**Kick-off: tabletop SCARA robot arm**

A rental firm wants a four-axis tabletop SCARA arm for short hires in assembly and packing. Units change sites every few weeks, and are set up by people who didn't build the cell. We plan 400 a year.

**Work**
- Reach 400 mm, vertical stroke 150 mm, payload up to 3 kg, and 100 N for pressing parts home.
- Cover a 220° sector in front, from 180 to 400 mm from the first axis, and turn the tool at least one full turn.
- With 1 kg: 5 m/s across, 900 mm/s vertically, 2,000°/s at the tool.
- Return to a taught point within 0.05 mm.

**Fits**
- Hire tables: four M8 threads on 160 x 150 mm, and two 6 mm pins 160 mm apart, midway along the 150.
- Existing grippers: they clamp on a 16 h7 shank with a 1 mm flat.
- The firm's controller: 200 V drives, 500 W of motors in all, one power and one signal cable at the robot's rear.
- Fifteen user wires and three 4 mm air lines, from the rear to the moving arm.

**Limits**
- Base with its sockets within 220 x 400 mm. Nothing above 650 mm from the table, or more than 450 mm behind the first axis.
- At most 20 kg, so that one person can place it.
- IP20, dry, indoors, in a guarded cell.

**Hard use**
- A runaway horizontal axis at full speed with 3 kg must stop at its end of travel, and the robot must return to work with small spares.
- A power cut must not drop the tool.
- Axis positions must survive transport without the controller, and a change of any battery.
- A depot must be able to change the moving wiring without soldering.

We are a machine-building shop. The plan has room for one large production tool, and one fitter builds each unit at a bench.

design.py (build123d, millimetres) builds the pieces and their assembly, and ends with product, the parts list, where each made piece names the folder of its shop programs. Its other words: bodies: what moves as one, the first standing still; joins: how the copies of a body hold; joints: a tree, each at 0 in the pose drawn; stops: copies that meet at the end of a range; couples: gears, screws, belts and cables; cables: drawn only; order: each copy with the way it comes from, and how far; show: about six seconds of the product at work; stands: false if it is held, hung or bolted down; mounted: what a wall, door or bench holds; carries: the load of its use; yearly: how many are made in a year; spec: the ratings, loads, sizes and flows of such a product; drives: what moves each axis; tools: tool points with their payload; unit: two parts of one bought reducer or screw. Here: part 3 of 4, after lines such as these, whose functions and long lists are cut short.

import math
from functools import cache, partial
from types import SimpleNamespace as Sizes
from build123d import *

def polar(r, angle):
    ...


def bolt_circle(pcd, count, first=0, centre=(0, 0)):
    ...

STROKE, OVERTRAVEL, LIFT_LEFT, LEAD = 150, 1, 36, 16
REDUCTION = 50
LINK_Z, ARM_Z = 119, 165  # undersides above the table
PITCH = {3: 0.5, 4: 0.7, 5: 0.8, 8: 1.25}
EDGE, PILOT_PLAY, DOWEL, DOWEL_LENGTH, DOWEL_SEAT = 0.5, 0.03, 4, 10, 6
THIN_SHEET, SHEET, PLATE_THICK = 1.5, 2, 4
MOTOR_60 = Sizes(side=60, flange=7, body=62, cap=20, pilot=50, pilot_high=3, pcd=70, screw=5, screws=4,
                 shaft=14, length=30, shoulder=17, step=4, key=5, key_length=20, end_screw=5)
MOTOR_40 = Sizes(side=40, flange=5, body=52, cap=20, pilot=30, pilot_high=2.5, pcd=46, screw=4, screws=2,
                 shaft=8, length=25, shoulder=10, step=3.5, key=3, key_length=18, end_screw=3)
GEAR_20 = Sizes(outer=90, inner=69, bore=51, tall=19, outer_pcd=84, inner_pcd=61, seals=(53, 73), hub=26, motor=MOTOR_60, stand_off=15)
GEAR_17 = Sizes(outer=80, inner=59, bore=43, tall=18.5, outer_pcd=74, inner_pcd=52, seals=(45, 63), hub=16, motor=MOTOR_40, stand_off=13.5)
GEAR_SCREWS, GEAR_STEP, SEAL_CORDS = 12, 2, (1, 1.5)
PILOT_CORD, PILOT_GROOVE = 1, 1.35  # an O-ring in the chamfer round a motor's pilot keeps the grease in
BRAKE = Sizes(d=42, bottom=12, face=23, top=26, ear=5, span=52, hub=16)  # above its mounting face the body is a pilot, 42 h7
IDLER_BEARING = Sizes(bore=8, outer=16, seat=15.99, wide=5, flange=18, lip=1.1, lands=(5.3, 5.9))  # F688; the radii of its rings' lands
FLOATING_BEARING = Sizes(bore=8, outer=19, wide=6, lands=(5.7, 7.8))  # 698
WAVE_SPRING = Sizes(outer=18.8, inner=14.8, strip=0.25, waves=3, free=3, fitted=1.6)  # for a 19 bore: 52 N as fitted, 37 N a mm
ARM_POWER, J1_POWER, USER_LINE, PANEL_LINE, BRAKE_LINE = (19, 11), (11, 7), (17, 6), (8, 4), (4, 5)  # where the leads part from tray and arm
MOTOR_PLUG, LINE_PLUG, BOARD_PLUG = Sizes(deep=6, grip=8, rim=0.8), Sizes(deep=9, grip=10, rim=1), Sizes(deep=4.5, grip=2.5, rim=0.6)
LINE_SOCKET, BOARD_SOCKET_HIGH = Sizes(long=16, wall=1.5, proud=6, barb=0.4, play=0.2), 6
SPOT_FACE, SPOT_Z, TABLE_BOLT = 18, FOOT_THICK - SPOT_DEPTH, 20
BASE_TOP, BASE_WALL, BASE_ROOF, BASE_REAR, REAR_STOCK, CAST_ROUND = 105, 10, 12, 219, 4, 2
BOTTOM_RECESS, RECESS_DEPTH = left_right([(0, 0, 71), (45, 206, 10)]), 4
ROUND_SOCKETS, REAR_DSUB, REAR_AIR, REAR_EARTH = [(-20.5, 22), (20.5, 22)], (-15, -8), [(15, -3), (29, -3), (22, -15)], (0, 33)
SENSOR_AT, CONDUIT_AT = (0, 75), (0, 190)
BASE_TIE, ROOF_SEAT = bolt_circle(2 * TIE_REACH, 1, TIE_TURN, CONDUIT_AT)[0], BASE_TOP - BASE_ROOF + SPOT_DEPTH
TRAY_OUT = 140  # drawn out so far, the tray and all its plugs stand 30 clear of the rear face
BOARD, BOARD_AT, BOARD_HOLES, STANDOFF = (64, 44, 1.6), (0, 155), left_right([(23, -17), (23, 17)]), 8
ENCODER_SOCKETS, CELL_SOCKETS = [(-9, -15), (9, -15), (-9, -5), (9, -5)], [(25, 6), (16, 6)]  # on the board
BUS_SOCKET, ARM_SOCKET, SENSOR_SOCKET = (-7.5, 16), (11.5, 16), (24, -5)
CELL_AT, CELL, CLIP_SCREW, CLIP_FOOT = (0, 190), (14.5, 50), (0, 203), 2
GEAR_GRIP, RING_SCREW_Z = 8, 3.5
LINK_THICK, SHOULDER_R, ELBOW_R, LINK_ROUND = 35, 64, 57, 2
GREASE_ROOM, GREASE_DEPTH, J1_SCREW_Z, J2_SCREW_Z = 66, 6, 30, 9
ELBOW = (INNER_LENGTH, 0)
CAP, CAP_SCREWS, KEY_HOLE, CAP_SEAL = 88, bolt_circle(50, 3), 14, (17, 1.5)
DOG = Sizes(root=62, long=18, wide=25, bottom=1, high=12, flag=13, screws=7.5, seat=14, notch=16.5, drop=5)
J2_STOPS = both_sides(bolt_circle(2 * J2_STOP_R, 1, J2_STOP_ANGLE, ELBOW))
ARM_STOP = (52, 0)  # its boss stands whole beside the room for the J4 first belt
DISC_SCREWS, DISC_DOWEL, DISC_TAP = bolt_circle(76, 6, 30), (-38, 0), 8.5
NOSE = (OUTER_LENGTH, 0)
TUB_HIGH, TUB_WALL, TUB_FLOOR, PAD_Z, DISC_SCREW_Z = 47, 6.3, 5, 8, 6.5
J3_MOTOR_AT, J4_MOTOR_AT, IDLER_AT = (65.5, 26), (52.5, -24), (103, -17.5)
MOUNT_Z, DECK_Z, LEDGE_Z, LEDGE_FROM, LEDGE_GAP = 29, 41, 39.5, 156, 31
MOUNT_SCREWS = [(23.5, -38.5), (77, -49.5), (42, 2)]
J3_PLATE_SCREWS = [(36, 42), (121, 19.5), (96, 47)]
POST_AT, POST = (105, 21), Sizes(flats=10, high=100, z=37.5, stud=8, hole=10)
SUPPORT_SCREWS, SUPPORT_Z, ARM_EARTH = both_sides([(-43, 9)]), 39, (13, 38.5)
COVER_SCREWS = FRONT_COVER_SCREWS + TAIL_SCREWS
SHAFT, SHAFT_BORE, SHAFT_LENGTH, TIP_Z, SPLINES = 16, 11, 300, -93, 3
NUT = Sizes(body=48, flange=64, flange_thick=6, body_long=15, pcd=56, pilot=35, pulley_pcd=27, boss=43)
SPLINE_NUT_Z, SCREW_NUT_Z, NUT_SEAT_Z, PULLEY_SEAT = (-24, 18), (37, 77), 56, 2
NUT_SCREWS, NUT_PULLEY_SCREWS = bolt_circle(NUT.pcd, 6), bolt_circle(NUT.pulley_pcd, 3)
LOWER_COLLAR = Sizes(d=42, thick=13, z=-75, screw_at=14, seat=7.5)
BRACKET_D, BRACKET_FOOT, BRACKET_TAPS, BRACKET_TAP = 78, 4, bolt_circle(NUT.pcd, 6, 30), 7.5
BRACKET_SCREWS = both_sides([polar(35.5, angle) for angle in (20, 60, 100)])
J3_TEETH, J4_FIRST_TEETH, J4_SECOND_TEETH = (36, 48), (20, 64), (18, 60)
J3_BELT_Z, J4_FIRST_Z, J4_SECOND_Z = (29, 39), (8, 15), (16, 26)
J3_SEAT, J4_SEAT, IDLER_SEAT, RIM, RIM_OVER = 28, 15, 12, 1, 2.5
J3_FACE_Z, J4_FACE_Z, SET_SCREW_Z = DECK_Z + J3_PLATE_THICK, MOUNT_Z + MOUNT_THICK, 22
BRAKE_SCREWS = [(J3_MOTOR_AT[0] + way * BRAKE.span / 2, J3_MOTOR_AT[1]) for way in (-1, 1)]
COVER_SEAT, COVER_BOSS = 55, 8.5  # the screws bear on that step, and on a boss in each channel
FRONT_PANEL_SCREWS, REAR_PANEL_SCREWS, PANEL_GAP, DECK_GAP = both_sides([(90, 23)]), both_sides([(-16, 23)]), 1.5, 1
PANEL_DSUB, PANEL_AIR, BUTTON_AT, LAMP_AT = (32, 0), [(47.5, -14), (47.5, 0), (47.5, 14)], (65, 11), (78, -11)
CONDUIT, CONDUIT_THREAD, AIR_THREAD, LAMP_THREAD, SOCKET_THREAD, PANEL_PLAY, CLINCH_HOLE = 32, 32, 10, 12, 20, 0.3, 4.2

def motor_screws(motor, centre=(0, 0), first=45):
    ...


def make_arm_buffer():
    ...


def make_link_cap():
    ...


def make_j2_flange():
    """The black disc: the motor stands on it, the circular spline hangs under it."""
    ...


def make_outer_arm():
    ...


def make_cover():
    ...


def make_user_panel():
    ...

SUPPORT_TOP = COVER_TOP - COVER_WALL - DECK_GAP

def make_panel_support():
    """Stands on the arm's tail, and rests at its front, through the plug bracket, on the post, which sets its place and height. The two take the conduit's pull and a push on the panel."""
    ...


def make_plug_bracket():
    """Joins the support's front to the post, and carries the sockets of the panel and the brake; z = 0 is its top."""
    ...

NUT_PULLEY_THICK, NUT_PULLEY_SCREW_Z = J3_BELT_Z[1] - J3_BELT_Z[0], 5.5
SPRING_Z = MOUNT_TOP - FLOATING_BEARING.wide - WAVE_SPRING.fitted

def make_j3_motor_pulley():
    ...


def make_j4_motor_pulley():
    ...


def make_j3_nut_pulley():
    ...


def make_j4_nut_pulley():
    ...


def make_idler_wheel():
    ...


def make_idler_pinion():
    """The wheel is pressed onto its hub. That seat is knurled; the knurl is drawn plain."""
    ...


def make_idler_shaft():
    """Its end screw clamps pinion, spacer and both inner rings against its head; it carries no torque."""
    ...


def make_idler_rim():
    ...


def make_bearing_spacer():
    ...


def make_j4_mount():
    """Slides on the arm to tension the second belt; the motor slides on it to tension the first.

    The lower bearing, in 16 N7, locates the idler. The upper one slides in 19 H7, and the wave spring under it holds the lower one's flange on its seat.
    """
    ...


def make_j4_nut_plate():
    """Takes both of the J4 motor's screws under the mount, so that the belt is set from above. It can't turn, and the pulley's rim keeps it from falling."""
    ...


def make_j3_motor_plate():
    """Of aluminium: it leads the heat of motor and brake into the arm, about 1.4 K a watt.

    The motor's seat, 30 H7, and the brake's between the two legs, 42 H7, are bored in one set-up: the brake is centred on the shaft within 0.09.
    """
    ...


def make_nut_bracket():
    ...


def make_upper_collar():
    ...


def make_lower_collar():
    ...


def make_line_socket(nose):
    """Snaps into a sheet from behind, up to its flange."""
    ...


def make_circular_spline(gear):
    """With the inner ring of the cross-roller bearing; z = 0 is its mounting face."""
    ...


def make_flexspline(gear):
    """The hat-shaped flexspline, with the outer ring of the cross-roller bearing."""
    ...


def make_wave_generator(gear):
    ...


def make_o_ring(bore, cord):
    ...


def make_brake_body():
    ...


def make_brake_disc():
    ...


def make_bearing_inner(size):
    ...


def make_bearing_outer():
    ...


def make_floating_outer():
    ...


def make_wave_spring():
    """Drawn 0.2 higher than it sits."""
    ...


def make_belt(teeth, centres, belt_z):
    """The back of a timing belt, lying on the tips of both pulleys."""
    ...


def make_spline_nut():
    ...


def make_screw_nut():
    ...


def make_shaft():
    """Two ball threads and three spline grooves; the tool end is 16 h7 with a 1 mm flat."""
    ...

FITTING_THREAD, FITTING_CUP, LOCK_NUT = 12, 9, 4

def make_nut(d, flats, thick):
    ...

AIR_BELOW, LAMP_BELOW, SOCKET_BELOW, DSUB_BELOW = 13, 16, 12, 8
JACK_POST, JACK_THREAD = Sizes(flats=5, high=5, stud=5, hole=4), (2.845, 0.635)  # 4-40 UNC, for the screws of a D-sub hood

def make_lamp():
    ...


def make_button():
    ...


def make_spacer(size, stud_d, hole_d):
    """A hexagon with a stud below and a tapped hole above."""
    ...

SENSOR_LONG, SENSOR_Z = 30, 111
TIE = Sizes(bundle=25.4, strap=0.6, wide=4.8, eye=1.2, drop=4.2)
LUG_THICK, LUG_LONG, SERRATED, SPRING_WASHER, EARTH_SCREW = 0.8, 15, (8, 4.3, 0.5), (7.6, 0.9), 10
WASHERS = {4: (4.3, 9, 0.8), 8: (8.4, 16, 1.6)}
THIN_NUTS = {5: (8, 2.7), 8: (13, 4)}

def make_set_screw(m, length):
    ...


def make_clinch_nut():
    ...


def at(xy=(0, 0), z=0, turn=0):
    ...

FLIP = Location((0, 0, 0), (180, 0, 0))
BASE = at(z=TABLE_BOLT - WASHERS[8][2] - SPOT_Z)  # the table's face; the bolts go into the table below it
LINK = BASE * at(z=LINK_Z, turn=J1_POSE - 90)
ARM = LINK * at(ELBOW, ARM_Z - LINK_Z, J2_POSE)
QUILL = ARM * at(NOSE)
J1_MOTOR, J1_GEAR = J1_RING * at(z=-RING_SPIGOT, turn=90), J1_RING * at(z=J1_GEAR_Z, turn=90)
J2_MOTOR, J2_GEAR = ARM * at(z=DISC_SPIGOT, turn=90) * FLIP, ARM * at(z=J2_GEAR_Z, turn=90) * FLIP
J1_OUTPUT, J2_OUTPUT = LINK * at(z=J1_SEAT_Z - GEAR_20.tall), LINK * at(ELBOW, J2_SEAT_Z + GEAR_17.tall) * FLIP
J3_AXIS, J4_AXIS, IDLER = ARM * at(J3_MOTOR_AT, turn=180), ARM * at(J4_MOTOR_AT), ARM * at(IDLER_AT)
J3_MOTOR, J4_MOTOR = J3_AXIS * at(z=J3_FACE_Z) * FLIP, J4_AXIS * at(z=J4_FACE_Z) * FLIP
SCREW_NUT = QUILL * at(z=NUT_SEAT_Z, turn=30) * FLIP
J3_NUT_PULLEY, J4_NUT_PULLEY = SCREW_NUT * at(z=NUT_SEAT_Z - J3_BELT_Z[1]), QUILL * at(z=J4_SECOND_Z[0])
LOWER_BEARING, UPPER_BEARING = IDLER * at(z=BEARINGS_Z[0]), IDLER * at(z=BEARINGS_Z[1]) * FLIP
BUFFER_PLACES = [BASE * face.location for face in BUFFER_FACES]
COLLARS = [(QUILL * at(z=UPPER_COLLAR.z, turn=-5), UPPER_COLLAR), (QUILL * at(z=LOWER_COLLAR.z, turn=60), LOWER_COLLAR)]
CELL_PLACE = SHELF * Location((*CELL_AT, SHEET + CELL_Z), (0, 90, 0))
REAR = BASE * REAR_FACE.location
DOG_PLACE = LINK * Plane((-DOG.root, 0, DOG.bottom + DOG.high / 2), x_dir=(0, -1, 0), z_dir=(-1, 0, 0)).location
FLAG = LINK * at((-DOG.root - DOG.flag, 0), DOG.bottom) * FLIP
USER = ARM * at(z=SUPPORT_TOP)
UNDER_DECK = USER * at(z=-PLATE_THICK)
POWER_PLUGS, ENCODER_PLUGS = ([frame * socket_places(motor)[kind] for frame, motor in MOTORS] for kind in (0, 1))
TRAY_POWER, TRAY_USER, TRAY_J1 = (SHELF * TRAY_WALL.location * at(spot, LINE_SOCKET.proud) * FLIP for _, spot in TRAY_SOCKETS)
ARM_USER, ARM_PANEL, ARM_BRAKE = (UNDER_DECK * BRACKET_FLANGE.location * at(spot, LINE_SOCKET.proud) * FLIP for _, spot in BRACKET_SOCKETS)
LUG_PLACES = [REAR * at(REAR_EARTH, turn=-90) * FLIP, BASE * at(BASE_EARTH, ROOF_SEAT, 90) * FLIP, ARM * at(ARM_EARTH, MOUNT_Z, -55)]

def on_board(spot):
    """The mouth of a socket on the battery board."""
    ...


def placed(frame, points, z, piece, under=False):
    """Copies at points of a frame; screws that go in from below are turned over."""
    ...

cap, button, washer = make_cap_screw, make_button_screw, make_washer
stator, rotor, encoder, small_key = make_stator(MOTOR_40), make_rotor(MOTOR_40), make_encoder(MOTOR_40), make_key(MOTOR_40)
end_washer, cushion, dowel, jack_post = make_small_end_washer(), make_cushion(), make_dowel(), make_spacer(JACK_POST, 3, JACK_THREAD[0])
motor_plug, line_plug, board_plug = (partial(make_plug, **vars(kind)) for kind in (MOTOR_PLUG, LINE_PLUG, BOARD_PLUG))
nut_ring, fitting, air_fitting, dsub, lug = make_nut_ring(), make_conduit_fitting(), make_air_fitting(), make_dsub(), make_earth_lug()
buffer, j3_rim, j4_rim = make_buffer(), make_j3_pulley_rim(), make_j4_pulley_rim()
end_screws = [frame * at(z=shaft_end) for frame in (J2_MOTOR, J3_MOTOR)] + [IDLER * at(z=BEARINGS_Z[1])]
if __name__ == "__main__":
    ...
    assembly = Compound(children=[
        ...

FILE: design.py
        FLAG * make_nut(5, *THIN_NUTS[5]),  # Flag nut-1
        *placed(LINK, J2_STOPS, LINK_THICK, washer(8)),  # J2 stop washer
        *placed(LINK, J2_STOPS, LINK_THICK + WASHERS[8][2], cap(8, 20)),  # J2 stop bolt
        *placed(LINK, bolt_circle(GEAR_17.outer_pcd, GEAR_SCREWS, 0, ELBOW), J2_SCREW_Z, cap(3, 16), True),  # J2 output screw
        LINK * at(ELBOW, RECESS_DEPTH + 0.4 * CAP_SEAL[1]) * make_o_ring(*CAP_SEAL),  # Cap O-ring-1
        LINK * at(ELBOW, RECESS_DEPTH - SHEET) * make_link_cap(),  # Link cap-1
        *placed(LINK * at(ELBOW), CAP_SCREWS, RECESS_DEPTH - SHEET, button(3, 8), True),  # Cap screw
        J2_OUTPUT * make_flexspline(GEAR_17),  # J2 flexspline-1
        J2_GEAR * make_circular_spline(GEAR_17),  # J2 circular spline-1
        J2_GEAR * make_wave_generator(GEAR_17),  # J2 wave generator-1
        J2_GEAR * at(z=0.4 * SEAL_CORDS[0]) * make_o_ring(GEAR_17.seals[0], SEAL_CORDS[0]),  # J2 inner O-ring-1
        J2_OUTPUT * at(z=GEAR_17.tall - 0.4 * SEAL_CORDS[1]) * make_o_ring(GEAR_17.seals[1], SEAL_CORDS[1]),  # J2 outer O-ring-1
        ARM * make_j2_flange(),  # J2 flange-1
        ARM * at(DISC_DOWEL, -DOWEL_SEAT) * dowel,  # Dowel-2
        *placed(J2_GEAR, bolt_circle(GEAR_17.inner_pcd, GEAR_SCREWS), -GEAR_GRIP, cap(3, 12), True),  # J2 spline screw
        J2_MOTOR * stator,  # J2 stator-1
        J2_MOTOR * rotor,  # J2 rotor-1
        J2_MOTOR * encoder,  # J2 encoder-1
        J2_MOTOR * at(z=0.4 * PILOT_CORD) * make_o_ring(MOTOR_40.pilot, PILOT_CORD),  # J2 motor O-ring-1
        *placed(J2_MOTOR, motor_screws(MOTOR_40), -MOTOR_40.flange, cap(4, 12), True),  # J2 motor screw
        *[frame * small_key for frame in (J2_MOTOR, J3_MOTOR, J4_MOTOR)],  # Small key
        *[place * end_washer for place in end_screws],  # Small end washer
        *[place * at(z=MOTOR_40.end_screw / 2) * cap(3, 8) for place in end_screws],  # Small end screw
        ARM * make_outer_arm(),  # Outer arm-1
        *placed(ARM, DISC_SCREWS, DISC_SCREW_Z, cap(4, 16)),  # Arm screw
        ARM * at(ARM_STOP) * FLIP * washer(8),  # Arm stop washer-1
        ARM * at(ARM_STOP, -WASHERS[8][2]) * FLIP * cap(8, 14),  # Arm stop bolt-1
        ARM * at(ARM_STOP, -WASHERS[8][2]) * FLIP * make_arm_buffer(),  # Arm buffer-1
        QUILL * nut_ring,  # Spline nut ring-1
        QUILL * make_spline_nut(),  # Spline nut-1
        *placed(QUILL, NUT_SCREWS, -NUT.flange_thick, button(4, 12), True),  # Spline nut screw
        J4_NUT_PULLEY * make_j4_nut_pulley(),  # J4 nut pulley-1
        J3_NUT_PULLEY * make_j3_nut_pulley(),  # J3 nut pulley-1
        *[screw for place in (J4_NUT_PULLEY, J3_NUT_PULLEY) for screw in placed(place, NUT_PULLEY_SCREWS, NUT_PULLEY_SCREW_Z, cap(4, 10))],  # Pulley screw
        ARM * make_j4_mount(),  # J4 mount-1
        *placed(ARM, MOUNT_SCREWS, J4_FACE_Z, washer(4)),  # Mount washer
        *placed(ARM, MOUNT_SCREWS, J4_FACE_Z + WASHERS[4][2], cap(4, 16)),  # Mount screw
        LOWER_BEARING * make_bearing_outer(),  # Idler bearing outer-1
        LOWER_BEARING * make_bearing_inner(IDLER_BEARING),  # Idler bearing inner-1

        IDLER * at(z=SPRING_Z) * make_wave_spring(),  # Wave spring-1
        UPPER_BEARING * make_floating_outer(),  # Floating bearing outer-1
        UPPER_BEARING * make_bearing_inner(FLOATING_BEARING),  # Floating bearing inner-1
        IDLER * make_bearing_spacer(),  # Bearing spacer-1
        IDLER * make_idler_shaft(),  # Idler shaft-1
        IDLER * make_idler_pinion(),  # Idler pinion-1
        IDLER * make_idler_wheel(),  # Idler wheel-1
        IDLER * at(z=J4_SECOND_Z[1]) * make_idler_rim(),  # Idler rim-1
        J4_MOTOR * stator,  # J4 stator-1
        J4_MOTOR * rotor,  # J4 rotor-1
        J4_MOTOR * encoder,  # J4 encoder-1
        *placed(J4_MOTOR, motor_screws(MOTOR_40), -MOTOR_40.flange, cap(4, 16), True),  # J4 motor screw
        J4_AXIS * at(z=MOUNT_Z - PLATE_THICK) * make_j4_nut_plate(),  # J4 nut plate-1
        J4_AXIS * make_j4_motor_pulley(),  # J4 motor pulley-1
        *[J4_AXIS * at(z=z) * j4_rim for z in (J4_FIRST_Z[0] - RIM, J4_FIRST_Z[1])],  # J4 pulley rim
        J4_AXIS * Location((0, -MOTOR_40.shaft / 2 - 4, SET_SCREW_Z), (90, 0, 0)) * make_set_screw(3, 4),  # Set screw-1
        ARM * make_belt(J4_FIRST_TEETH, (J4_MOTOR_AT, IDLER_AT), J4_FIRST_Z),  # J4 first belt-1
        ARM * make_belt(J4_SECOND_TEETH, (IDLER_AT, NOSE), J4_SECOND_Z),  # J4 second belt-1
        ARM * make_j3_motor_plate(),  # J3 motor plate-1
        *placed(ARM, J3_PLATE_SCREWS, J3_FACE_Z, washer(4)),  # Plate washer
        *placed(ARM, J3_PLATE_SCREWS, J3_FACE_Z + WASHERS[4][2], cap(4, 14)),  # Plate screw
        J3_MOTOR * stator,  # J3 stator-1
        J3_MOTOR * rotor,  # J3 rotor-1
        J3_MOTOR * encoder,  # J3 encoder-1
        *placed(J3_MOTOR, motor_screws(MOTOR_40), -MOTOR_40.flange, cap(4, 10), True),  # J3 motor screw
        J3_AXIS * make_j3_motor_pulley(),  # J3 motor pulley-1
        *[J3_AXIS * at(z=z) * j3_rim for z in (J3_BELT_Z[0] - RIM, J3_BELT_Z[1])],  # J3 pulley rim
        J3_AXIS * make_brake_body(),  # Brake body-1
        J3_AXIS * make_brake_disc(),  # Brake disc-1
        *placed(ARM, BRAKE_SCREWS, BRAKE.face - BRAKE.ear, cap(3, 12), True),  # Brake screw
        ARM * make_belt(J3_TEETH, (J3_MOTOR_AT, NOSE), J3_BELT_Z),  # J3 belt-1
        QUILL * make_nut_bracket(),  # Nut bracket-1
        *placed(QUILL, BRACKET_SCREWS, LEDGE_Z + BRACKET_FOOT, cap(3, 10)),  # Bracket screw
        SCREW_NUT * nut_ring,  # Screw nut ring-1
        SCREW_NUT * make_screw_nut(),  # Screw nut-1
        *placed(SCREW_NUT, NUT_SCREWS, -NUT.flange_thick, cap(4, 12), True),  # Screw nut screw
        QUILL * at(z=TIP_Z) * make_shaft(),  # Shaft-1
        COLLARS[0][0] * make_upper_collar(),  # Upper collar-1
        COLLARS[1][0] * make_lower_collar(),  # Lower collar-1
        *[place * Location((size.screw_at, size.seat, size.thick / 2), (-90, 0, 0)) * cap(4, 16) for place, size in COLLARS],  # Collar screw
        *[QUILL * at(z=z) * cushion for z in (SCREW_NUT_Z[1], LOWER_COLLAR.z + LOWER_COLLAR.thick)],  # Cushion
        ARM * make_panel_support(),  # Panel support-1
        *placed(ARM, SUPPORT_SCREWS, SUPPORT_Z + PLATE_THICK, button(4, 12)),  # Support screw
        ARM * at(POST_AT, POST.z) * make_spacer(POST, 5, 5),  # Panel post-1
        UNDER_DECK * make_plug_bracket(),  # Plug bracket-1
        UNDER_DECK * at(POST_AT) * button(5, 10),  # Post screw-1
        *placed(UNDER_DECK, FRONT_PANEL_SCREWS, -SHEET, make_clinch_nut(), True),  # Bracket nut
        ARM_PANEL * make_line_socket(PANEL_LINE),  # Panel socket-1
        ARM_PANEL * line_plug(PANEL_LINE),  # Panel plug-1
        ARM_BRAKE * make_line_socket(BRAKE_LINE),  # Brake socket-1
        ARM_BRAKE * line_plug(BRAKE_LINE),  # Brake plug-1
        ARM * make_cover(),  # Cover-1
        *placed(ARM, COVER_SCREWS, COVER_SEAT, button(4, 16)),  # Cover screw
        USER * make_user_panel(),  # User panel-1
        *placed(USER, REAR_PANEL_SCREWS, PLATE_THICK, button(3, 8)),  # Panel screw
        *placed(USER, FRONT_PANEL_SCREWS, PLATE_THICK, button(3, 12)),  # Front panel screw
        USER * at(z=PLATE_THICK) * fitting,  # Conduit fitting-2
        USER * at(z=-PLATE_THICK - LOCK_NUT) * make_nut(CONDUIT_THREAD, 36, LOCK_NUT),  # Conduit nut-1
        USER * at(LAMP_AT, PLATE_THICK) * make_lamp(),  # Lamp-1
        USER * at(BUTTON_AT, PLATE_THICK) * make_button(),  # Brake button-1
        *placed(USER, [LAMP_AT, BUTTON_AT], -3, make_nut(LAMP_THREAD, 14, 3)),  # Lamp nut
    ])


# ---- Harness

def point(frame, x=0, y=0, z=0):
    return [round(v, 2) for v in (frame * Location((x, y, z))).position]


def passing(body, frame, spot, heading):
    """A place on a cable's way, with its direction there."""
    way = Vector((frame * Location(heading)).position - frame.position).normalized()
    return [body, point(frame, *spot), [round(v, 3) for v in way]]


def backward(way):
    return [[body, spot, [-v for v in heading]] for body, spot, heading in reversed(way)]


DOWN, UPWARD, FORWARD, REARWARD, AHEAD = (0, 0, -1), (0, 0, 1), (1, 0, 0), (0, 1, 0), (0, -1, 0)
ELBOW_X, ELBOW_Y, _ = point(ARM)
FITTING_Z, TIE_MIDDLE = ARM_Z + SUPPORT_TOP + PLATE_THICK, TIE.drop + TIE.wide / 2
FITTING_MOUTH = 24  # the conduit runs straight to just past each fitting's rim
# The conduit is cut 760 long, and follows J1 through its whole range in bends of three diameters or more. Its slack bows to the rear
# Its middle line: body, x, y, z, lean toward +x, drift toward +y
ARCH = [("base", *CONDUIT_AT, BASE_TOP + FITTING_CUP, 0, 0), ("base", *CONDUIT_AT, BASE_TOP + FITTING_MOUTH, 0, 0), ("base", 12, 210, 202, 19, 0.6),
        ("base", 26, 298, 357, -19, 0.15), ("base", -21, 286, 429, -49, -0.45), ("base", -91, 216, 459, -87, -1.55), ("inner link", -203, 65, 402, -152, -0.45),
        ("inner link", ELBOW_X, ELBOW_Y, FITTING_Z + FITTING_MOUTH, -180, 0), ("outer arm", ELBOW_X, ELBOW_Y, FITTING_Z + FITTING_CUP, -180, 0)]


def arch(side=0, depth=0):
    """One lane through the conduit, from the base to the outer arm."""
    way = []
    for body, x, y, z, lean, drift in ARCH:
        ahead, aside = polar(1, lean)
        section = Plane((x, y, z), x_dir=(ahead, 0, -aside), z_dir=(aside, drift, ahead))
        way.append(passing(body, BASE * section.location, (side, depth), UPWARD))
    return way


def threaded(lane, start, end):
    """A lead from its start in the base through both fittings and the conduit to its end in the arm."""
    side, depth = lane
    return [*start, passing("base", BASE, (CONDUIT_AT[0] + side, CONDUIT_AT[1] + depth, ROOF_SEAT - TIE_MIDDLE), UPWARD), *arch(side, depth)[1:-1],
            passing("outer arm", BASE, (ELBOW_X - side, ELBOW_Y + depth, FITTING_Z - 2 * PLATE_THICK - TIE_MIDDLE), DOWN), *end]


def from_rear(spot, behind):
    return [passing("base", REAR, (*spot, PLATE_THICK - behind), DOWN)]


def in_base(spot, heading):
    return [passing("base", BASE, spot, heading)]


def from_board(spot):
    return [passing("base", on_board(spot), (0, 0, -BOARD_PLUG.grip), DOWN)]


def to_motor(axis, plugs):
    return [passing("base" if axis == 1 else "outer arm", plugs[axis - 1], (0, 0, -MOTOR_PLUG.grip), UPWARD)]


def to_plug(body, place, across=0):
    """The end of a harness lead, in the back of its plug."""
    return [passing(body, place, (across, 0, -LINE_PLUG.grip), UPWARD)]


def to_socket(body, place, across=0):
    return [passing(body, place, (across, 0, LINE_SOCKET.long), DOWN)]


def to_lug(body, k):
    return [passing(body, LUG_PLACES[k], (LUG_LONG, 0, SERRATED[2] + 2), (-1, 0, 0))]


def hairpin(x, y, low, high):
    """A spare length: ahead at the height low, up at y, and back at the height high."""
    r = (high - low) / 2
    return in_base((x, y + r, low), AHEAD) + in_base((x, y, low + r), UPWARD) + in_base((x, y + r, high), REARWARD)


def coil(x, y, r, z0, z1, way):
    """A spare length in the bay ahead of the tray: one turn about x, y, to the left if way is 1, which starts and ends running ahead."""
    angles = [90 + way * 90 * k for k in range(1, 6)]
    return [spot for k, angle in enumerate(angles)
            for spot in in_base((*bolt_circle(2 * r, 1, angle, (x, y))[0], z0 + (z1 - z0) * k / 4), (*polar(1, angle + way * 90), (z1 - z0) / (2 * math.pi * r)))]


def from_tray(place, across):
    """Out of a plug on the tray's front, and back over the tray's wall."""
    x, y, z = point(BASE.inverse() * place, across, 0, -LINE_PLUG.grip)
    return hairpin(x, y - 17, z, z + 34) + in_base((x - 6, CONDUIT_AT[1] - 28, 69), REARWARD)


def beside_tray(spot, out, back):
    """From the board ahead past the tray's wall at x = out, and back over it at x = back."""
    y, bend = BOARD_AT[1] + spot[1], math.copysign(14, out)
    straight = in_base((out - bend, y, 45), (out, 0, 0)) if spot[0] * out < 0 else []
    return (from_board(spot) + in_base((spot[0] + bend, y, 45), (out, 0, 0)) + straight + in_base((out, y - 14, 45), AHEAD) + in_base((out, 100, 40), AHEAD)
            + in_base(((out + back) / 2, 84, 54), (back - out, 0, 28)) + in_base((back, 100, 68), REARWARD) + in_base((back, 150, 68), REARWARD))


def to_bracket(place, y, z):
    """Between the J3 and J4 motors, under the bracket's flange, and up into a plug on its front."""
    return in_arm((40, 1, z + 4), (1, 0, -0.3)) + in_arm((88, 1, z), FORWARD) + in_arm((131, y, z), FORWARD) + to_plug("outer arm", place)


def in_arm(spot, heading):
    return [passing("outer arm", ARM, spot, heading)]


def to_panel(spot, below):
    return [passing("outer arm", USER, (*spot, PLATE_THICK - below), UPWARD)]


def cable(d, colour, way):
    return {"d": d, "finish": f"{colour} plastic", "through": way}


OUTER_LANES, INNER_LANES = bolt_circle(19.8, 11, 8), bolt_circle(7, 3, 90)
POWER, SIGNAL = from_rear(ROUND_SOCKETS[0], SOCKET_BELOW), from_rear(ROUND_SOCKETS[1], SOCKET_BELOW)
MOTOR_LEAD, ENCODER_LEAD = 5.5, 4.5  # over braid and jacket
# Rails, all from the controller, which is a cabinet of its own with the mains fuse, current limits on each rail, and a
# two-channel stop that cuts the drives and drops the brake.
#   200 V three-phase from four servo drivers, by the power socket: J1 1.6 A (5 A peak) by the J1 power plug; J2, J3 and J4 1.1 A (3.3 A peak)
#     each, by the arm power plug; all on screened 4 x 0.5 mm2 with ETFE cores
#   5 V 0.4 A and four RS-485 pairs, by the signal socket and the battery board, to the four encoders, each on three screened twisted pairs
#   3.6 V 0.2 mA from the backup cell, through 100 ohms and a diode on the battery board, to the four encoders. The board has two cell
#     sockets: with the controller's cables off, the new cell is plugged in before the old one is pulled, and no turn count is lost
#   24 V 0.4 A, by the signal socket and the battery board: brake output to the J3 brake, servo-on output to the lamp, inputs from the brake
#     button and the origin sensor
#   earth from the power socket to a locked screw of its own on the rear plate, by the J1 power plug to one on the base, by the arm power
#     plug to one on the outer arm, and in each motor's lead
#   screens: a motor lead's runs from its earth pole at the motor to a pole of its plug on the tray, and on to the power socket's shell; an
#     encoder lead's from the seventh pole of its plug to the board's plated holes, and on to the signal socket's shell. The two harness ties
#     clamp the six braids in the conduit to base and arm, and hold motor and encoder leads on opposite sides of the bundle
#   arm power plug: poles 1 to 12 take U, V, W and earth of J2, J3 and J4, 13 the arm's earth, and 14 the three screens, spliced to one drain wire
#   15 user wires and three air lines from the rear plate to the user panel
# The harness in the conduit is a tested spare with plugs at both ends, each of which passes the fittings' 27 bore. The rear plate, the panel
# and the brake have short leads of their own, whose crimped contacts are clicked into their sockets on the bench. Whatever runs from the
# tray or the rear plate into the base has a plug or a push-in end there, and a loop that lets the tray out by TRAY_OUT.
CABLES = [
    {"d": CONDUIT, "finish": "#141414 plastic", "through": arch()},
    # On the tray
    cable(8, "orange", POWER + to_socket("base", TRAY_POWER)),
    cable(MOTOR_LEAD, "orange", POWER + in_base((26, 172, 50), (0, -1, -0.8)) + to_socket("base", TRAY_J1, -1)),
    cable(2.5, "yellow", POWER + in_base((29, 172, 46), (0, -1, -0.8)) + to_socket("base", TRAY_J1, 4)),
    cable(2.5, "yellow", POWER + in_base((9, 200, 56), (-1, 0.3, -0.3)) + to_lug("base", 0)),
    cable(5, "black", from_rear(REAR_DSUB, DSUB_BELOW) + to_socket("base", TRAY_USER)),
    cable(5.5, "green", SIGNAL + backward(from_board(BUS_SOCKET))),
    cable(2, "red", [passing("base", CELL_PLACE, (0, 0, CELL[1] / 2), UPWARD)] + in_base((33, 176, 34), (0, -1, 0.4)) + backward(from_board(CELL_SOCKETS[0]))),
    # From the tray into the base
    cable(MOTOR_LEAD, "orange", backward(to_plug("base", TRAY_J1, -1)) + coil(-6, 78, 25, 37, 22, -1) + in_base((12, 52, 27), (-0.4, -1, 0.1)) + to_motor(1, POWER_PLUGS)),
    cable(2.5, "yellow", backward(to_plug("base", TRAY_J1, 4)) + hairpin(30, 55, 42, 76) + in_base((-2, 111, 82), (-0.3, 1, 0.2)) + in_base((-14, 122, 87), (-1, 0, 0.4))
          + to_lug("base", 1)),
    cable(ENCODER_LEAD, "green", from_board(ENCODER_SOCKETS[0]) + in_base((-23, 140, 43), (-1, 0, 0)) + in_base((-38, 127, 36), (0, -1, -0.6))
          + coil(-7, 76, 27, 17, 7, 1) + in_base((-10, 48, 7), (0.4, -1, 0)) + to_motor(1, ENCODER_PLUGS)),
    cable(3, "black", from_board(SENSOR_SOCKET) + in_base((34, 132, 42), (0.3, -1, 0.3)) + coil(16, 64, 22, 50, 60, -1) + in_base((18, 54, 63), (-1, 0.6, 0.2))
          + in_base((*SENSOR_AT, SENSOR_Z - SENSOR_LONG), UPWARD)),
    # Through the conduit
    cable(MOTOR_LEAD, "orange", threaded(OUTER_LANES[8], from_tray(TRAY_POWER, -7.5), in_arm((-7, 23.5, 80), DOWN) + to_motor(2, POWER_PLUGS))),
    cable(MOTOR_LEAD, "orange", threaded(OUTER_LANES[9], from_tray(TRAY_POWER, -2), in_arm((23, 10, 113), (0.9, 0.3, -0.2)) + to_motor(3, POWER_PLUGS))),
    cable(MOTOR_LEAD, "orange", threaded(OUTER_LANES[10], from_tray(TRAY_POWER, 3.5), in_arm((39, 9, 118), (1, -0.1, 0.6)) + in_arm((63, -1, 119), (1, -0.6, -0.5))
                                         + in_arm((78, -14, 93), (-0.2, -0.1, -0.7)) + to_motor(4, POWER_PLUGS))),
    cable(2.5, "yellow", threaded(OUTER_LANES[0], from_tray(TRAY_POWER, 8), in_arm((26, 19, 70), DOWN) + to_lug("outer arm", 2))),
    cable(ENCODER_LEAD, "green", threaded(OUTER_LANES[4], beside_tray(ENCODER_SOCKETS[2], -37, -20), to_motor(2, ENCODER_PLUGS))),
    cable(ENCODER_LEAD, "green", threaded(OUTER_LANES[3], beside_tray(ENCODER_SOCKETS[1], -41.5, -25), in_arm((4, 8, 111), (0.6, 0.9, 0.1))
                                          + in_arm((27, 27, 132), (0.7, 0.2, 0.1)) + to_motor(3, ENCODER_PLUGS))),
    cable(ENCODER_LEAD, "green", threaded(OUTER_LANES[2], beside_tray(ENCODER_SOCKETS[3], -46, -30), in_arm((22, -21, 114), (0.6, -0.4, 0))
                                          + in_arm((61, -28, 122), (1, -0.2, 0)) + to_motor(4, ENCODER_PLUGS))),
    cable(3, "grey", threaded(OUTER_LANES[1], beside_tray(ARM_SOCKET, 43, 30), to_bracket(ARM_BRAKE, 1, 92))),
    cable(3, "grey", threaded(INNER_LANES[0], beside_tray(ARM_SOCKET, 39, 26), to_bracket(ARM_PANEL, 8, 101))),
    cable(5, "black", threaded(INNER_LANES[2], from_tray(TRAY_USER, 0), to_bracket(ARM_USER, -11, 96.5))),
    *[cable(4, "blue", threaded(lane, from_rear(start, AIR_BELOW) + hairpin(x, 105, 52, 78), to_panel(end, AIR_BELOW)))
      for lane, start, x, end in zip(OUTER_LANES[5:8], REAR_AIR[::-1], (-42.5, -38.5, -34.5), PANEL_AIR)],
    # In the arm
    cable(3, "grey", in_arm((46.5, 17, 19), (-0.9, -0.42, 0)) + in_arm((33, 11, 33), UPWARD) + in_arm((32, 6, 70), UPWARD) + in_arm((50, 1, 86), FORWARD)
          + in_arm((84, 1, 108), (1, 0, 0.6)) + to_socket("outer arm", ARM_BRAKE)),
    cable(3, "grey", backward(to_panel(LAMP_AT, LAMP_BELOW)) + in_arm((90, -2, 120), (1, 1, 0)) + to_socket("outer arm", ARM_PANEL, -2)),
    cable(3, "grey", backward(to_socket("outer arm", ARM_PANEL, 2)) + in_arm((88, 3, 124), (-1, -0.2, 0)) + in_arm((74, 2, 128), (-1, 0.2, 0.3)) + to_panel(BUTTON_AT, LAMP_BELOW)),
    cable(5, "black", backward(to_panel(PANEL_DSUB, DSUB_BELOW)) + in_arm((48, -7, 123), (1, -0.1, 0)) + to_socket("outer arm", ARM_USER)),
]


# ---- The product

def copies(name, count, first=1):
    return [f"{name}-{k}" for k in range(first, first + count)]


def one(*names):
    return [f"{name}-1" for name in names]


def made(name, material, finish, **more):
    return {name: {"folder": name.lower().replace(" ", "_"), "material": material, "finish": finish, **more}}


def bought(name, what, finish=None, grams=None, **more):
    return {name: {"bought": what, **({"finish": finish} if finish else {}), **({"grams": grams} if grams else {}), **more}}


def threads(points, d, z0, z1, pitch=None, male=False):
    return [{"male": male, "d": d, "pitch": pitch or PITCH[d], "from": [x, y, z0], "to": [x, y, z1]} for x, y in points]


def panel_part(name, what, finish, grams, d, pitch, z0, z1, male=True):
    return bought(name, what, finish, grams, threads=threads([(0, 0)], d, z0, z1, pitch, male))


def connector(name, what, grams, finish="white plastic"):
    return bought(f"{name} socket", f"keyed socket {what}", finish, grams) | bought(f"{name} plug", f"keyed latching plug {what}", finish, grams)


def servo(axis, motor, watts, torque, grams):
    what = f"{axis} AC servo motor {watts} W 200 V {torque} N m, {motor.side} frame, with shaft seal and 17-bit absolute encoder"
    end = threads([(0, 0)], motor.end_screw, motor.length, motor.length - 2.4 * motor.end_screw)
    return (bought(f"{axis} stator", what, "dark grey paint", grams[0]) | bought(f"{axis} rotor", what, "steel", grams[1], threads=end)
            | bought(f"{axis} encoder", what, "black plastic", grams[2]))


def reducer(axis, gear, size, grams):
    """Ordered with M3 threads in the outer ring's twelve holes, so that the link comes off from outside."""
    what = f"flat strain wave reducer size {size}, {REDUCTION}:1, with sealed cross-roller bearing"
    return (bought(f"{axis} circular spline", what, "steel", grams[0], threads=threads(bolt_circle(gear.inner_pcd, GEAR_SCREWS), 3, 0, 5))
            | bought(f"{axis} flexspline", what, "blackened steel", grams[1], threads=threads(bolt_circle(gear.outer_pcd, GEAR_SCREWS), 3, gear.tall, gear.tall - 10))
            | bought(f"{axis} wave generator", what, "steel", grams[2])
            | bought(f"{axis} motor O-ring", f"ORING {gear.motor.pilot}x{PILOT_CORD}", material="rubber NBR")
            | bought(f"{axis} inner O-ring", f"ORING {gear.seals[0]}x{SEAL_CORDS[0]}", material="rubber NBR")
            | bought(f"{axis} outer O-ring", f"ORING {gear.seals[1]}x{SEAL_CORDS[1]}", material="rubber NBR"))


# The castings are A356-T6, solution treated, quenched and aged before they are machined; named without the temper
CAST, BAR, SHEET_STEEL, MILD_STEEL, WHITE = "aluminium A356", "aluminium 6061-T6", "steel DC01", "mild steel S235", "#f2f2f2 paint"
BALL_SCREW, BALL_SPLINE = "ball screw spline 16 x 16 lead x 300, hollow, with rotary screw nut for 5000 rpm", "rotary ball spline nut 16 with support bearing"
BRAKE_UNIT = "spring-applied brake 24 V 6 W 0.32 N m, with 42 h7 pilot"
BEARING_UNIT, FLOATING_UNIT = "flanged ball bearing F688-2RS 8x16x5", "ball bearing 698-2RS 8x19x6"
FASTENERS = {
    "ISO4762 M3x8": ["Small end screw"], "ISO4762 M3x10": ["Bracket screw"], "ISO4762 M3x12": ["J1 spline screw", "J2 spline screw", "Brake screw"],
    "ISO4762 M3x16": ["J2 output screw"], "ISO4762 M3x20": ["Dog screw"],
    "ISO4762 M4x10": ["Pulley screw", "J3 motor screw"], "ISO4762 M4x12": ["J2 motor screw", "Screw nut screw"], "ISO4762 M4x14": ["Plate screw"],
    "ISO4762 M4x16": ["Arm screw", "Mount screw", "J4 motor screw", "Collar screw", "Buffer screw"], "ISO4762 M5x12": ["J1 flange screw", "Large end screw"],
    "ISO4762 M5x16": ["J1 motor screw"], "ISO4762 M8x14 10.9": ["Arm stop bolt"],
    "ISO7380 M3x4": ["Clip screw"], "ISO7380 M3x5": ["Tie screw"],
    "ISO7380 M3x8": ["Board screw", "Bottom screw", "Cap screw", "Panel screw", "Tray screw"], "ISO7380 M3x12": ["Front panel screw"],
    "ISO7380 M4x10": ["Rear screw"], "ISO7380 M4x12": ["Support screw", "Spline nut screw"], "ISO7380 M4x16": ["Cover screw"],
    "ISO7380 M5x10": ["Post screw"], "ISO7380 M5x16": ["Origin flag"],
    "ISO10642 M4x12": ["Stop plate screw"], "ISO4026 M3x4": ["Set screw"], "CLINCH M3": ["Bracket nut"],
    "ISO4035 M5": ["Flag nut"], "ISO4035 M8x1": ["Sensor nut"], "ISO7089 M4": ["Mount washer", "Plate washer", "Buffer washer"],
    "ISO7089 M8": ["Table washer", "J2 stop washer", "Arm stop washer"], "ISO2338 4x10": ["Dowel"], "STANDOFF M3x8": ["Standoff"],
}
PIECES = [
    made("Base", CAST, WHITE), made("Inner link", CAST, WHITE), made("Outer arm", CAST, WHITE), made("Cover", "ABS V0", "#f2f2f2 plastic"),
    made("J1 flange", "steel C45", "steel"), made("J2 flange", BAR, "#1a1a1a paint"), made("Nut bracket", BAR, "aluminium"), made("J4 mount", BAR, "aluminium"),
    made("Bottom plate", SHEET_STEEL, "zinc steel"), made("Battery tray", SHEET_STEEL, "zinc steel"), made("Plug bracket", SHEET_STEEL, "zinc steel"), made("Link cap", SHEET_STEEL, WHITE),
    made("User panel", MILD_STEEL, "#55524c paint"), made("Stop plate", MILD_STEEL, "blackened steel"),
    *[made(name, MILD_STEEL, "zinc steel") for name in ("Rear plate", "Panel support", "J4 nut plate")],
    made("Origin dog", MILD_STEEL, "zinc steel", threads=[{"male": False, "d": 5, "pitch": PITCH[5], "from": [0, -DOG.high / 2, DOG.flag], "to": [0, DOG.high / 2, DOG.flag]}]),
    *[made(name, BAR, "aluminium") for name in ("J3 motor pulley", "J4 motor pulley", "J3 nut pulley", "J4 nut pulley", "Idler wheel", "Idler pinion",
                                                 "J3 pulley rim", "J3 motor plate")],
    made("Idler shaft", "steel C45", "blackened steel"), made("Buffer", "TPU", "black rubber"), made("Arm buffer", "TPU", "black rubber"),
    *[made(name, "free-cutting steel 11SMnPb30", "blackened steel") for name in ("J4 pulley rim", "Idler rim", "Bearing spacer", "Large end washer", "Small end washer")],
    made("Upper collar", "stainless steel 303", "stainless steel"), made("Lower collar", "stainless steel 303", "stainless steel"),
    made("Cushion", "rubber NBR", "black rubber"),
    made("Battery board", "FR4", "green plastic"),
    servo("J1", MOTOR_60, 200, 0.64, (740, 200, 60)), *[servo(axis, MOTOR_40, 100, 0.32, (370, 100, 30)) for axis in ("J2", "J3", "J4")],
    reducer("J1", GEAR_20, 20, (180, 310, 110)), reducer("J2", GEAR_17, 17, (140, 260, 70)),
    bought("Shaft", BALL_SCREW, "steel", 230), bought("Screw nut ring", BALL_SCREW, "steel", 170),
    bought("Screw nut", BALL_SCREW, "steel", 230, threads=threads(NUT_PULLEY_SCREWS, 4, NUT_SEAT_Z - SCREW_NUT_Z[0], NUT_SEAT_Z - SCREW_NUT_Z[0] - 8)),
    bought("Spline nut ring", BALL_SPLINE, "steel", 170),
    bought("Spline nut", BALL_SPLINE, "steel", 330, threads=threads(NUT_PULLEY_SCREWS, 4, SPLINE_NUT_Z[1], SPLINE_NUT_Z[1] - 8)),
    bought("Brake body", BRAKE_UNIT, "zinc steel", 110), bought("Brake disc", BRAKE_UNIT, "dark grey plastic", 15),
    bought("Idler bearing outer", BEARING_UNIT, "steel", 3), bought("Idler bearing inner", BEARING_UNIT, "steel", 2),
    bought("Floating bearing outer", FLOATING_UNIT, "steel", 4), bought("Floating bearing inner", FLOATING_UNIT, "steel", 3),
    bought("Wave spring", f"bearing preload wave spring for 19 bore, {WAVE_SPRING.free} free, 52 N at {WAVE_SPRING.fitted}", "steel", material="spring steel", flexible=True),
    *[bought(name, f"timing belt {size}", "black rubber", grams, material="rubber CR")
      for name, size, grams in (("J3 belt", "351-3GT-9", 8), ("J4 first belt", "237-3GT-6", 4), ("J4 second belt", "270-3GT-9", 6))],
    bought("Large key", "parallel key DIN 6885 A 5x5x20", "steel", 4), bought("Small key", "parallel key DIN 6885 A 3x3x18", "steel", 1),
    bought("Table bolt", f"ISO4762 M8x{TABLE_BOLT}", "stainless steel"), bought("J2 stop bolt", "ISO4762 M8x20 10.9", "zinc steel"),
    bought("J1 output screw", "ISO4762 M3x20", "zinc steel"), bought("Cap O-ring", "ORING {}x{}".format(*CAP_SEAL), material="rubber NBR"),
    bought("Harness tie", "releasable tinned steel screen clamp band 4.8 with M3 eye", "zinc steel", 3, flexible=True),
    bought("Motor plug", "keyed servo power plug 4 poles 250 V 7 A", "black plastic", 3), bought("Encoder plug", "keyed servo encoder plug 7 poles 30 V 1 A", "grey plastic", 2),
    connector("Arm power", "4.14 pitch, 15 poles 600 V 9 A", 8), connector("J1 power", "4.14 pitch, 6 poles 600 V 9 A", 4),
    connector("User line", "2 pitch, 16 poles 100 V 3 A", 3, "black plastic"),
    connector("Panel", "2 pitch, 4 poles 100 V 3 A", 1, "black plastic"), connector("Brake", "3 pitch, 2 poles 250 V 5 A", 1, "black plastic"),
    connector("Bus", "JST PHD, 20 poles 250 V 3 A", 1),
    *[connector(name, f"JST PH, {poles} poles 100 V 2 A", 0.5) for name, poles in (("Encoder line", 7), ("Arm signal", 5), ("Sensor", 3), ("Cell", 2))],
    bought("Jack post", "D-sub female screw lock 4-40 UNC with M3 stud", "zinc steel", 1,
           threads=threads([(0, 0)], 3, 0, -JACK_POST.stud, male=True) + threads([(0, 0)], JACK_THREAD[0], JACK_POST.high, JACK_POST.high - JACK_POST.hole, JACK_THREAD[1])),
    bought("Panel post", f"steel hexagon spacer M5 x {POST.high}, male and female, {POST.flats} across flats", "zinc steel", 67,
           threads=threads([(0, 0)], 5, 0, -POST.stud, male=True) + threads([(0, 0)], 5, POST.high, POST.high - POST.hole)),
    bought("Earth washer", "serrated lock washer DIN 6798 A 4.3", "zinc steel", material="spring steel"),
    panel_part("Earth screw", f"socket cap screw M4x{EARTH_SCREW} with captive spring washer and plain washer", "zinc steel", 2, 4, PITCH[4], 0,
               WASHERS[4][2] + SPRING_WASHER[1] - EARTH_SCREW),
    panel_part("Conduit fitting", "swivel conduit fitting M32 x 1.5 for corrugated conduit 32", "black plastic", 40, CONDUIT_THREAD, 1.5, 0, -FITTING_THREAD),
    panel_part("Conduit nut", "lock nut M32 x 1.5", "brass", 12, CONDUIT_THREAD, 1.5, 0, LOCK_NUT, False),
    panel_part("Power socket", "circular socket 15 poles 250 V 5 A", "zinc steel", 45, SOCKET_THREAD, 1.5, 0, -SOCKET_BELOW),
    panel_part("Signal socket", "circular socket 19 poles 60 V 2 A", "zinc steel", 45, SOCKET_THREAD, 1.5, 0, -SOCKET_BELOW),
    panel_part("Socket nut", "lock nut M20 x 1.5", "brass", 6, SOCKET_THREAD, 1.5, 0, LOCK_NUT, False),
    panel_part("Air fitting", "push-in bulkhead union for 4 mm tube, 10 bar", "blackened steel", 9, AIR_THREAD, 1, 0, -10),
    panel_part("Air nut", "lock nut M10 x 1", "brass", 1, AIR_THREAD, 1, 0, 3, False),
    panel_part("Lamp", "red LED panel lamp 24 V 0.4 W", "#8e2a2e plastic", 6, LAMP_THREAD, 1, 0, -LAMP_BELOW),
    panel_part("Brake button", "red push button 24 V 1 A", "#8e2a2e plastic", 6, LAMP_THREAD, 1, 0, -LAMP_BELOW),
    panel_part("Lamp nut", "lock nut M12 x 1", "brass", 1, LAMP_THREAD, 1, 0, 3, False),
    panel_part("Origin sensor", "inductive proximity sensor M8 x 1, 24 V, 2 mm", "steel", 12, 8, 1, 0, -SENSOR_LONG),
    bought("User socket", "D-sub socket DA-15", "dark grey plastic", 9), bought("Earth lug", "tinned crimp ring terminal M4", "zinc steel", 1),
    bought("Backup cell", "lithium thionyl chloride primary cell ER14505 3.6 V with lead and plug", "#5b3f99 plastic", 19),
    bought("Cell clip", "open nylon cell clip 14.5", "white plastic", 1, flexible=True),
    *[bought(name, size, "zinc steel" if "7380" in size else None) for size, names in FASTENERS.items() for name in names],
]


def put(names, way=UPWARD, travel=40, frame=BASE):
    return {"put": [names] if isinstance(names, str) else names, "from": passing("", frame, (0, 0, 0), way)[2], "travel": travel}


def group(name, *steps):
    return {"group": name, "steps": list(steps)}


def first(*names):
    return {"put": list(names)}


def looped(belt):
    """An endless belt is laid slack over its pulleys on the bench, and tightened later by the slots; drawn taut."""
    return {"put": [belt], "in_place": "threaded"}


def motor_group(axis, key, frame):
    return group(f"{axis} motor", first(*one(f"{axis} stator", f"{axis} rotor", f"{axis} encoder")), put(key, FORWARD, 15, frame))


def gear_unit(axis, frame, end_washer, end_screw, count):
    """A reducer, its flange and its motor, built on the bench."""
    return group(f"{axis} unit", first(*one(f"{axis} circular spline", f"{axis} flexspline", f"{axis} wave generator")),
                 put(f"{axis} inner O-ring-1", DOWN, 25, frame), put(f"{axis} flange-1", DOWN, 40, frame), put(copies(f"{axis} spline screw", GEAR_SCREWS), DOWN, 30, frame),
                 put(f"{axis} motor O-ring-1", DOWN, 15, frame), put(f"@{axis} motor", DOWN, 45, frame), put(copies(f"{axis} motor screw", count), DOWN, 100, frame),
                 put(end_washer, UPWARD, 20, frame), put(end_screw, UPWARD, 25, frame), put(f"{axis} outer O-ring-1", UPWARD, 20, frame))


def buffered(k):
    return [put(names, UPWARD, 40, BUFFER_PLACES[k - 1]) for names in (f"Buffer-{k}", copies("Buffer washer", 2, 2 * k - 1), copies("Buffer screw", 2, 2 * k - 1))]


def earthed(k):
    return [put(f"Earth {part}-{k}", UPWARD, 20, LUG_PLACES[k - 1]) for part in ("washer", "lug", "screw")]

BOARD_SOCKETS = [*one("Bus socket", "Arm signal socket", "Sensor socket"), *copies("Encoder line socket", 4), *copies("Cell socket", 2)]
BENCH_PLUGS, BOARD_PLUGS = one("Bus plug", "Cell plug"), [*one("Arm signal plug", "Sensor plug"), *copies("Encoder line plug", 4)]
TRAY_LINES, ARM_LINES = ("Arm power {}-1", "User line {}-1", "J1 power {}-1"), ("User line {}-2", "Panel {}-1", "Brake {}-1")


def halves(lines, half):
    return [line.format(half) for line in lines]


# Screws in metal are set with medium threadlocker, but for the earth screws, which their washers lock, and those on the ABS cover.
# J3's and J4's belts go onto both pulleys on the bench, in full view; one gripper then holds each end, and the two lower them taut.
# Zero: J1 by the origin sensor; J2 by the pin; then J4 by a straight edge on the shaft's flat, square to the arm; then J3 by a gauge block under the spline nut.
ORDER = [
    motor_group("J1", "Large key-1", J1_MOTOR), gear_unit("J1", J1_GEAR, "Large end washer-1", "Large end screw-1", MOTOR_60.screws),
    motor_group("J2", "Small key-1", J2_MOTOR), gear_unit("J2", J2_GEAR, "Small end washer-1", "Small end screw-1", MOTOR_40.screws),
    group("board", first("Battery board-1"), put(BOARD_SOCKETS, UPWARD, 10)),
    group("tray", first("Battery tray-1"), put(copies("Standoff", 4), DOWN, 15), put("@board", UPWARD, 60), put(copies("Board screw", 4)),
          put(halves(TRAY_LINES, "socket"), REARWARD, 15), put("Cell clip-1", UPWARD, 30), put("Clip screw-1"), put("Backup cell-1", FORWARD, 70)),
    group("rear", first("Rear plate-1"), put(one("Power socket", "Signal socket"), REARWARD), put(copies("Socket nut", 2), AHEAD),
          *[step for k in (2, 1, 3) for step in (put(f"Air fitting-{k}", REARWARD), put(f"Air nut-{k}", AHEAD))],
          put("User socket-1", REARWARD), put(copies("Jack post", 2), REARWARD), *earthed(1),
          put("@tray", AHEAD), put(copies("Tray screw", 2), REARWARD), put(BENCH_PLUGS, UPWARD, 8)),
    group("link", first("Inner link-1"), put("Stop plate-1", DOWN), put(copies("Stop plate screw", 6), DOWN), put("Origin dog-1", UPWARD, 30, DOG_PLACE),
          put(copies("Dog screw", 2), UPWARD, 30, DOG_PLACE), put("Flag nut-1", DOWN), put("Origin flag-1", DOWN), put(copies("J2 stop washer", 2)), put(copies("J2 stop bolt", 2))),
    group("idler", first("Idler shaft-1"), put("Idler pinion-1", UPWARD, 50), put("Idler wheel-1", DOWN, 15), put("Idler rim-1")),
    motor_group("J4", "Small key-3", J4_MOTOR),
    group("J4 pulley", first("J4 motor pulley-1"), put("J4 pulley rim-1", DOWN, 10), put("J4 pulley rim-2")),
    group("J4 drive", first("J4 mount-1"), put(one("Idler bearing outer", "Idler bearing inner"), DOWN, 15), put("Bearing spacer-1"), put("Wave spring-1"),
          put(one("Floating bearing outer", "Floating bearing inner")), put("@idler", DOWN), put("Small end washer-3"), put("Small end screw-3"),
          put("@J4 motor", UPWARD, 45), put("J4 nut plate-1", DOWN), put(copies("J4 motor screw", 2), UPWARD, 90),
          put("@J4 pulley", DOWN), put("Set screw-1", AHEAD, 8, J4_AXIS), looped("J4 second belt-1"), looped("J4 first belt-1"), put("J4 nut pulley-1", UPWARD, 15)),
    motor_group("J3", "Small key-2", J3_MOTOR),
    group("J3 pulley", first("J3 motor pulley-1"), put("J3 pulley rim-1", DOWN, 10), put("J3 pulley rim-2", UPWARD, 10), looped("J3 belt-1")),
    group("quill", first(*one("Shaft", "Screw nut", "Screw nut ring")), put("Nut bracket-1", DOWN, 170), put(copies("Screw nut screw", 6)),
          put("J3 nut pulley-1", DOWN, 150), put(copies("Pulley screw", 3, 4), DOWN), put("Cushion-1", UPWARD, 150)),
    group("J3 drive", first("J3 motor plate-1"), put("@J3 motor"), put(copies("J3 motor screw", 2), UPWARD, 90), put("@J3 pulley", DOWN),
          put(one("Brake body", "Brake disc"), DOWN), put(copies("Brake screw", 2), DOWN),
          put("Small end washer-2", DOWN), put("Small end screw-2", DOWN), put("@quill", UPWARD, 160)),
    group("panel", first("User panel-1"), put(one("Lamp", "Brake button")), put(copies("Lamp nut", 2), DOWN),
          *[step for k in (5, 4, 6) for step in (put(f"Air fitting-{k}"), put(f"Air nut-{k}", DOWN))], put("User socket-2"), put(copies("Jack post", 2, 3))),
    first("Base-1"), put("Dowel-1"), put("@J1 unit", UPWARD, 120), put(copies("J1 flange screw", 6)), put(one("Motor plug", "Encoder plug"), DOWN, 70),
    put("Origin sensor-1", DOWN, 120), put("Sensor nut-1"), put("Conduit fitting-1"), *buffered(1), *buffered(2),
    put("Harness tie-1", DOWN, 110), put("Tie screw-1", DOWN, 110), *earthed(2),
    put("@link"), put(copies("J1 output screw", GEAR_SCREWS)),
    put("@J2 unit"), put(copies("J2 output screw", GEAR_SCREWS), DOWN), put("Cap O-ring-1", DOWN), put("Link cap-1", DOWN), put(copies("Cap screw", 3), DOWN), put("Dowel-2"),
    group("tub", first("Outer arm-1"), put("Arm stop washer-1", DOWN), put("Arm stop bolt-1", DOWN), put("Arm buffer-1", DOWN),
          put(one("Spline nut ring", "Spline nut"), DOWN), put(copies("Spline nut screw", 6), DOWN), *earthed(3)),
    put("@tub", UPWARD, 110), put(copies("Arm screw", 6), UPWARD, 80),
    put("@J4 drive", UPWARD, 80), put(copies("Pulley screw", 3)), put(copies("Mount washer", 3), UPWARD, 90), put(copies("Mount screw", 3), UPWARD, 100),
    put("@J3 drive", UPWARD, 160), put(copies("Bracket screw", 6)),
    put(copies("Plate washer", 3), UPWARD, 90), put(copies("Plate screw", 3), UPWARD, 90), put(copies("Motor plug", 3, 2) + copies("Encoder plug", 3, 2), UPWARD, 50),
    put("Cushion-2", DOWN, 50), put("Lower collar-1", DOWN), put("Collar screw-2", REARWARD, 30, COLLARS[1][0]),
    put("Upper collar-1"), put("Collar screw-1", REARWARD, 30, COLLARS[0][0]),
    group("bracket", first("Plug bracket-1"), put(copies("Bracket nut", 2), DOWN, 10), put(halves(ARM_LINES, "socket"), (-1, 0, 0), 15, ARM)),
    group("support", first("Panel support-1"), put("@panel"), put(copies("Panel screw", 2)), put("@bracket", DOWN), put(copies("Front panel screw", 2)),
          put("Conduit fitting-2"), put("Conduit nut-1", DOWN), put("Harness tie-2", DOWN), put("Tie screw-2", DOWN)),
    put("Panel post-1"), put("@support", UPWARD, 110), put("Post screw-1"), put(copies("Support screw", 2)), put(halves(ARM_LINES, "plug"), FORWARD, 15, ARM),
    put("Cover-1", UPWARD, 170), put(copies("Cover screw", 4), UPWARD, 110),  # the cover waits on the conduit while the leads are plugged
    # With the harness in, the tray is held behind the base and all its leads are plugged in full view; their loops are then laid in from below
    group("plugged rear", first("@rear"), put(BOARD_PLUGS, UPWARD, 8), put(halves(TRAY_LINES, "plug"), AHEAD, 15)),
    put("@plugged rear", REARWARD, TRAY_OUT), put(copies("Rear screw", 4), REARWARD), put("Bottom plate-1", DOWN), put(copies("Bottom screw", 6), DOWN),
    put(copies("Table washer", 4)), put(copies("Table bolt", 4)),
]


def joint(name, on, moves, frame, z, kind="hinge", **more):
    return {"name": name, "type": kind, "on": on, "moves": moves, "at": point(frame, z=z), "axis": [0, 0, 1], **more}


LOWEST = LIFT_LEFT - STROKE - 2 * OVERTRAVEL  # from cushion to cushion; there the tip is 44 below the table's face
product = {
    "name": "SCARA robot arm, 400 mm reach",
    "yearly": 400,
    "pieces": {name: piece for entry in PIECES for name, piece in entry.items()},
    "bodies": {
        "base": ["Base-1"],
        "J1 rotor": one("J1 rotor", "Large key", "J1 wave generator", "Large end washer", "Large end screw"),
        "inner link": [*one("Inner link", "J1 flexspline", "J1 outer O-ring", "Stop plate", "Origin dog", "Origin flag", "Flag nut", "Link cap", "Cap O-ring", "J2 flexspline", "J2 outer O-ring"),
                       *copies("J1 output screw", GEAR_SCREWS), *copies("J2 output screw", GEAR_SCREWS), *copies("Stop plate screw", 6), *copies("Dog screw", 2),
                       *copies("J2 stop washer", 2), *copies("J2 stop bolt", 2), *copies("Cap screw", 3)],
        "outer arm": [*one("Outer arm", "J2 flange", "J2 circular spline", "J2 inner O-ring", "J2 motor O-ring", "J2 stator", "J2 encoder", "J3 stator", "J3 encoder", "J4 stator", "J4 encoder",
                           "Arm stop washer", "Arm stop bolt", "Spline nut ring", "Screw nut ring", "J4 mount", "J3 motor plate", "Brake body", "Nut bracket", "J3 belt",
                           "J4 first belt", "J4 second belt", "Panel support", "Cover", "User panel", "Conduit nut", "Lamp", "Brake button",
                           "Arm buffer", "Idler bearing outer", "Floating bearing outer", "Wave spring", "J4 nut plate", "Panel post", "Post screw", "Plug bracket"),
                      "Dowel-2", "Conduit fitting-2", "User socket-2", "Earth lug-3", "Earth washer-3", "Earth screw-3", "Harness tie-2", "Tie screw-2",
                      *copies("Motor plug", 3, 2), *copies("Encoder plug", 3, 2), *halves(ARM_LINES, "socket"), *halves(ARM_LINES, "plug"),
                      *copies("Air fitting", 3, 4), *copies("Air nut", 3, 4), *copies("Jack post", 2, 3),
                      *[copy for name, count in (("J2 spline screw", GEAR_SCREWS), ("J2 motor screw", 2), ("Arm screw", 6), ("Spline nut screw", 6), ("Mount washer", 3),
                                                 ("Mount screw", 3), ("J4 motor screw", 2), ("Front panel screw", 2), ("Bracket nut", 2),
                                                 ("Plate washer", 3), ("Plate screw", 3), ("J3 motor screw", 2), ("Brake screw", 2),
                                                 ("Bracket screw", 6), ("Screw nut screw", 6), ("Support screw", 2), ("Cover screw", 4),
                                                 ("Panel screw", 2), ("Lamp nut", 2)) for copy in copies(name, count)]],
        "J2 rotor": one("J2 rotor", "Small key", "J2 wave generator", "Small end washer", "Small end screw"),
        "J3 rotor": [*one("J3 rotor", "J3 motor pulley", "Brake disc"), *copies("J3 pulley rim", 2), "Small key-2", "Small end washer-2", "Small end screw-2"],
        "J4 rotor": [*one("J4 rotor", "J4 motor pulley", "Set screw"), *copies("J4 pulley rim", 2), "Small key-3"],
        "idler": [*one("Idler shaft", "Idler pinion", "Idler wheel", "Idler rim", "Bearing spacer", "Idler bearing inner", "Floating bearing inner"), "Small end washer-3", "Small end screw-3"],
        "screw nut": [*one("Screw nut", "J3 nut pulley", "Cushion"), *copies("Pulley screw", 3, 4)],
        "spline nut": [*one("Spline nut", "J4 nut pulley"), *copies("Pulley screw", 3)],
        "shaft": [*one("Shaft", "Upper collar", "Lower collar"), *copies("Collar screw", 2), "Cushion-2"],
    },
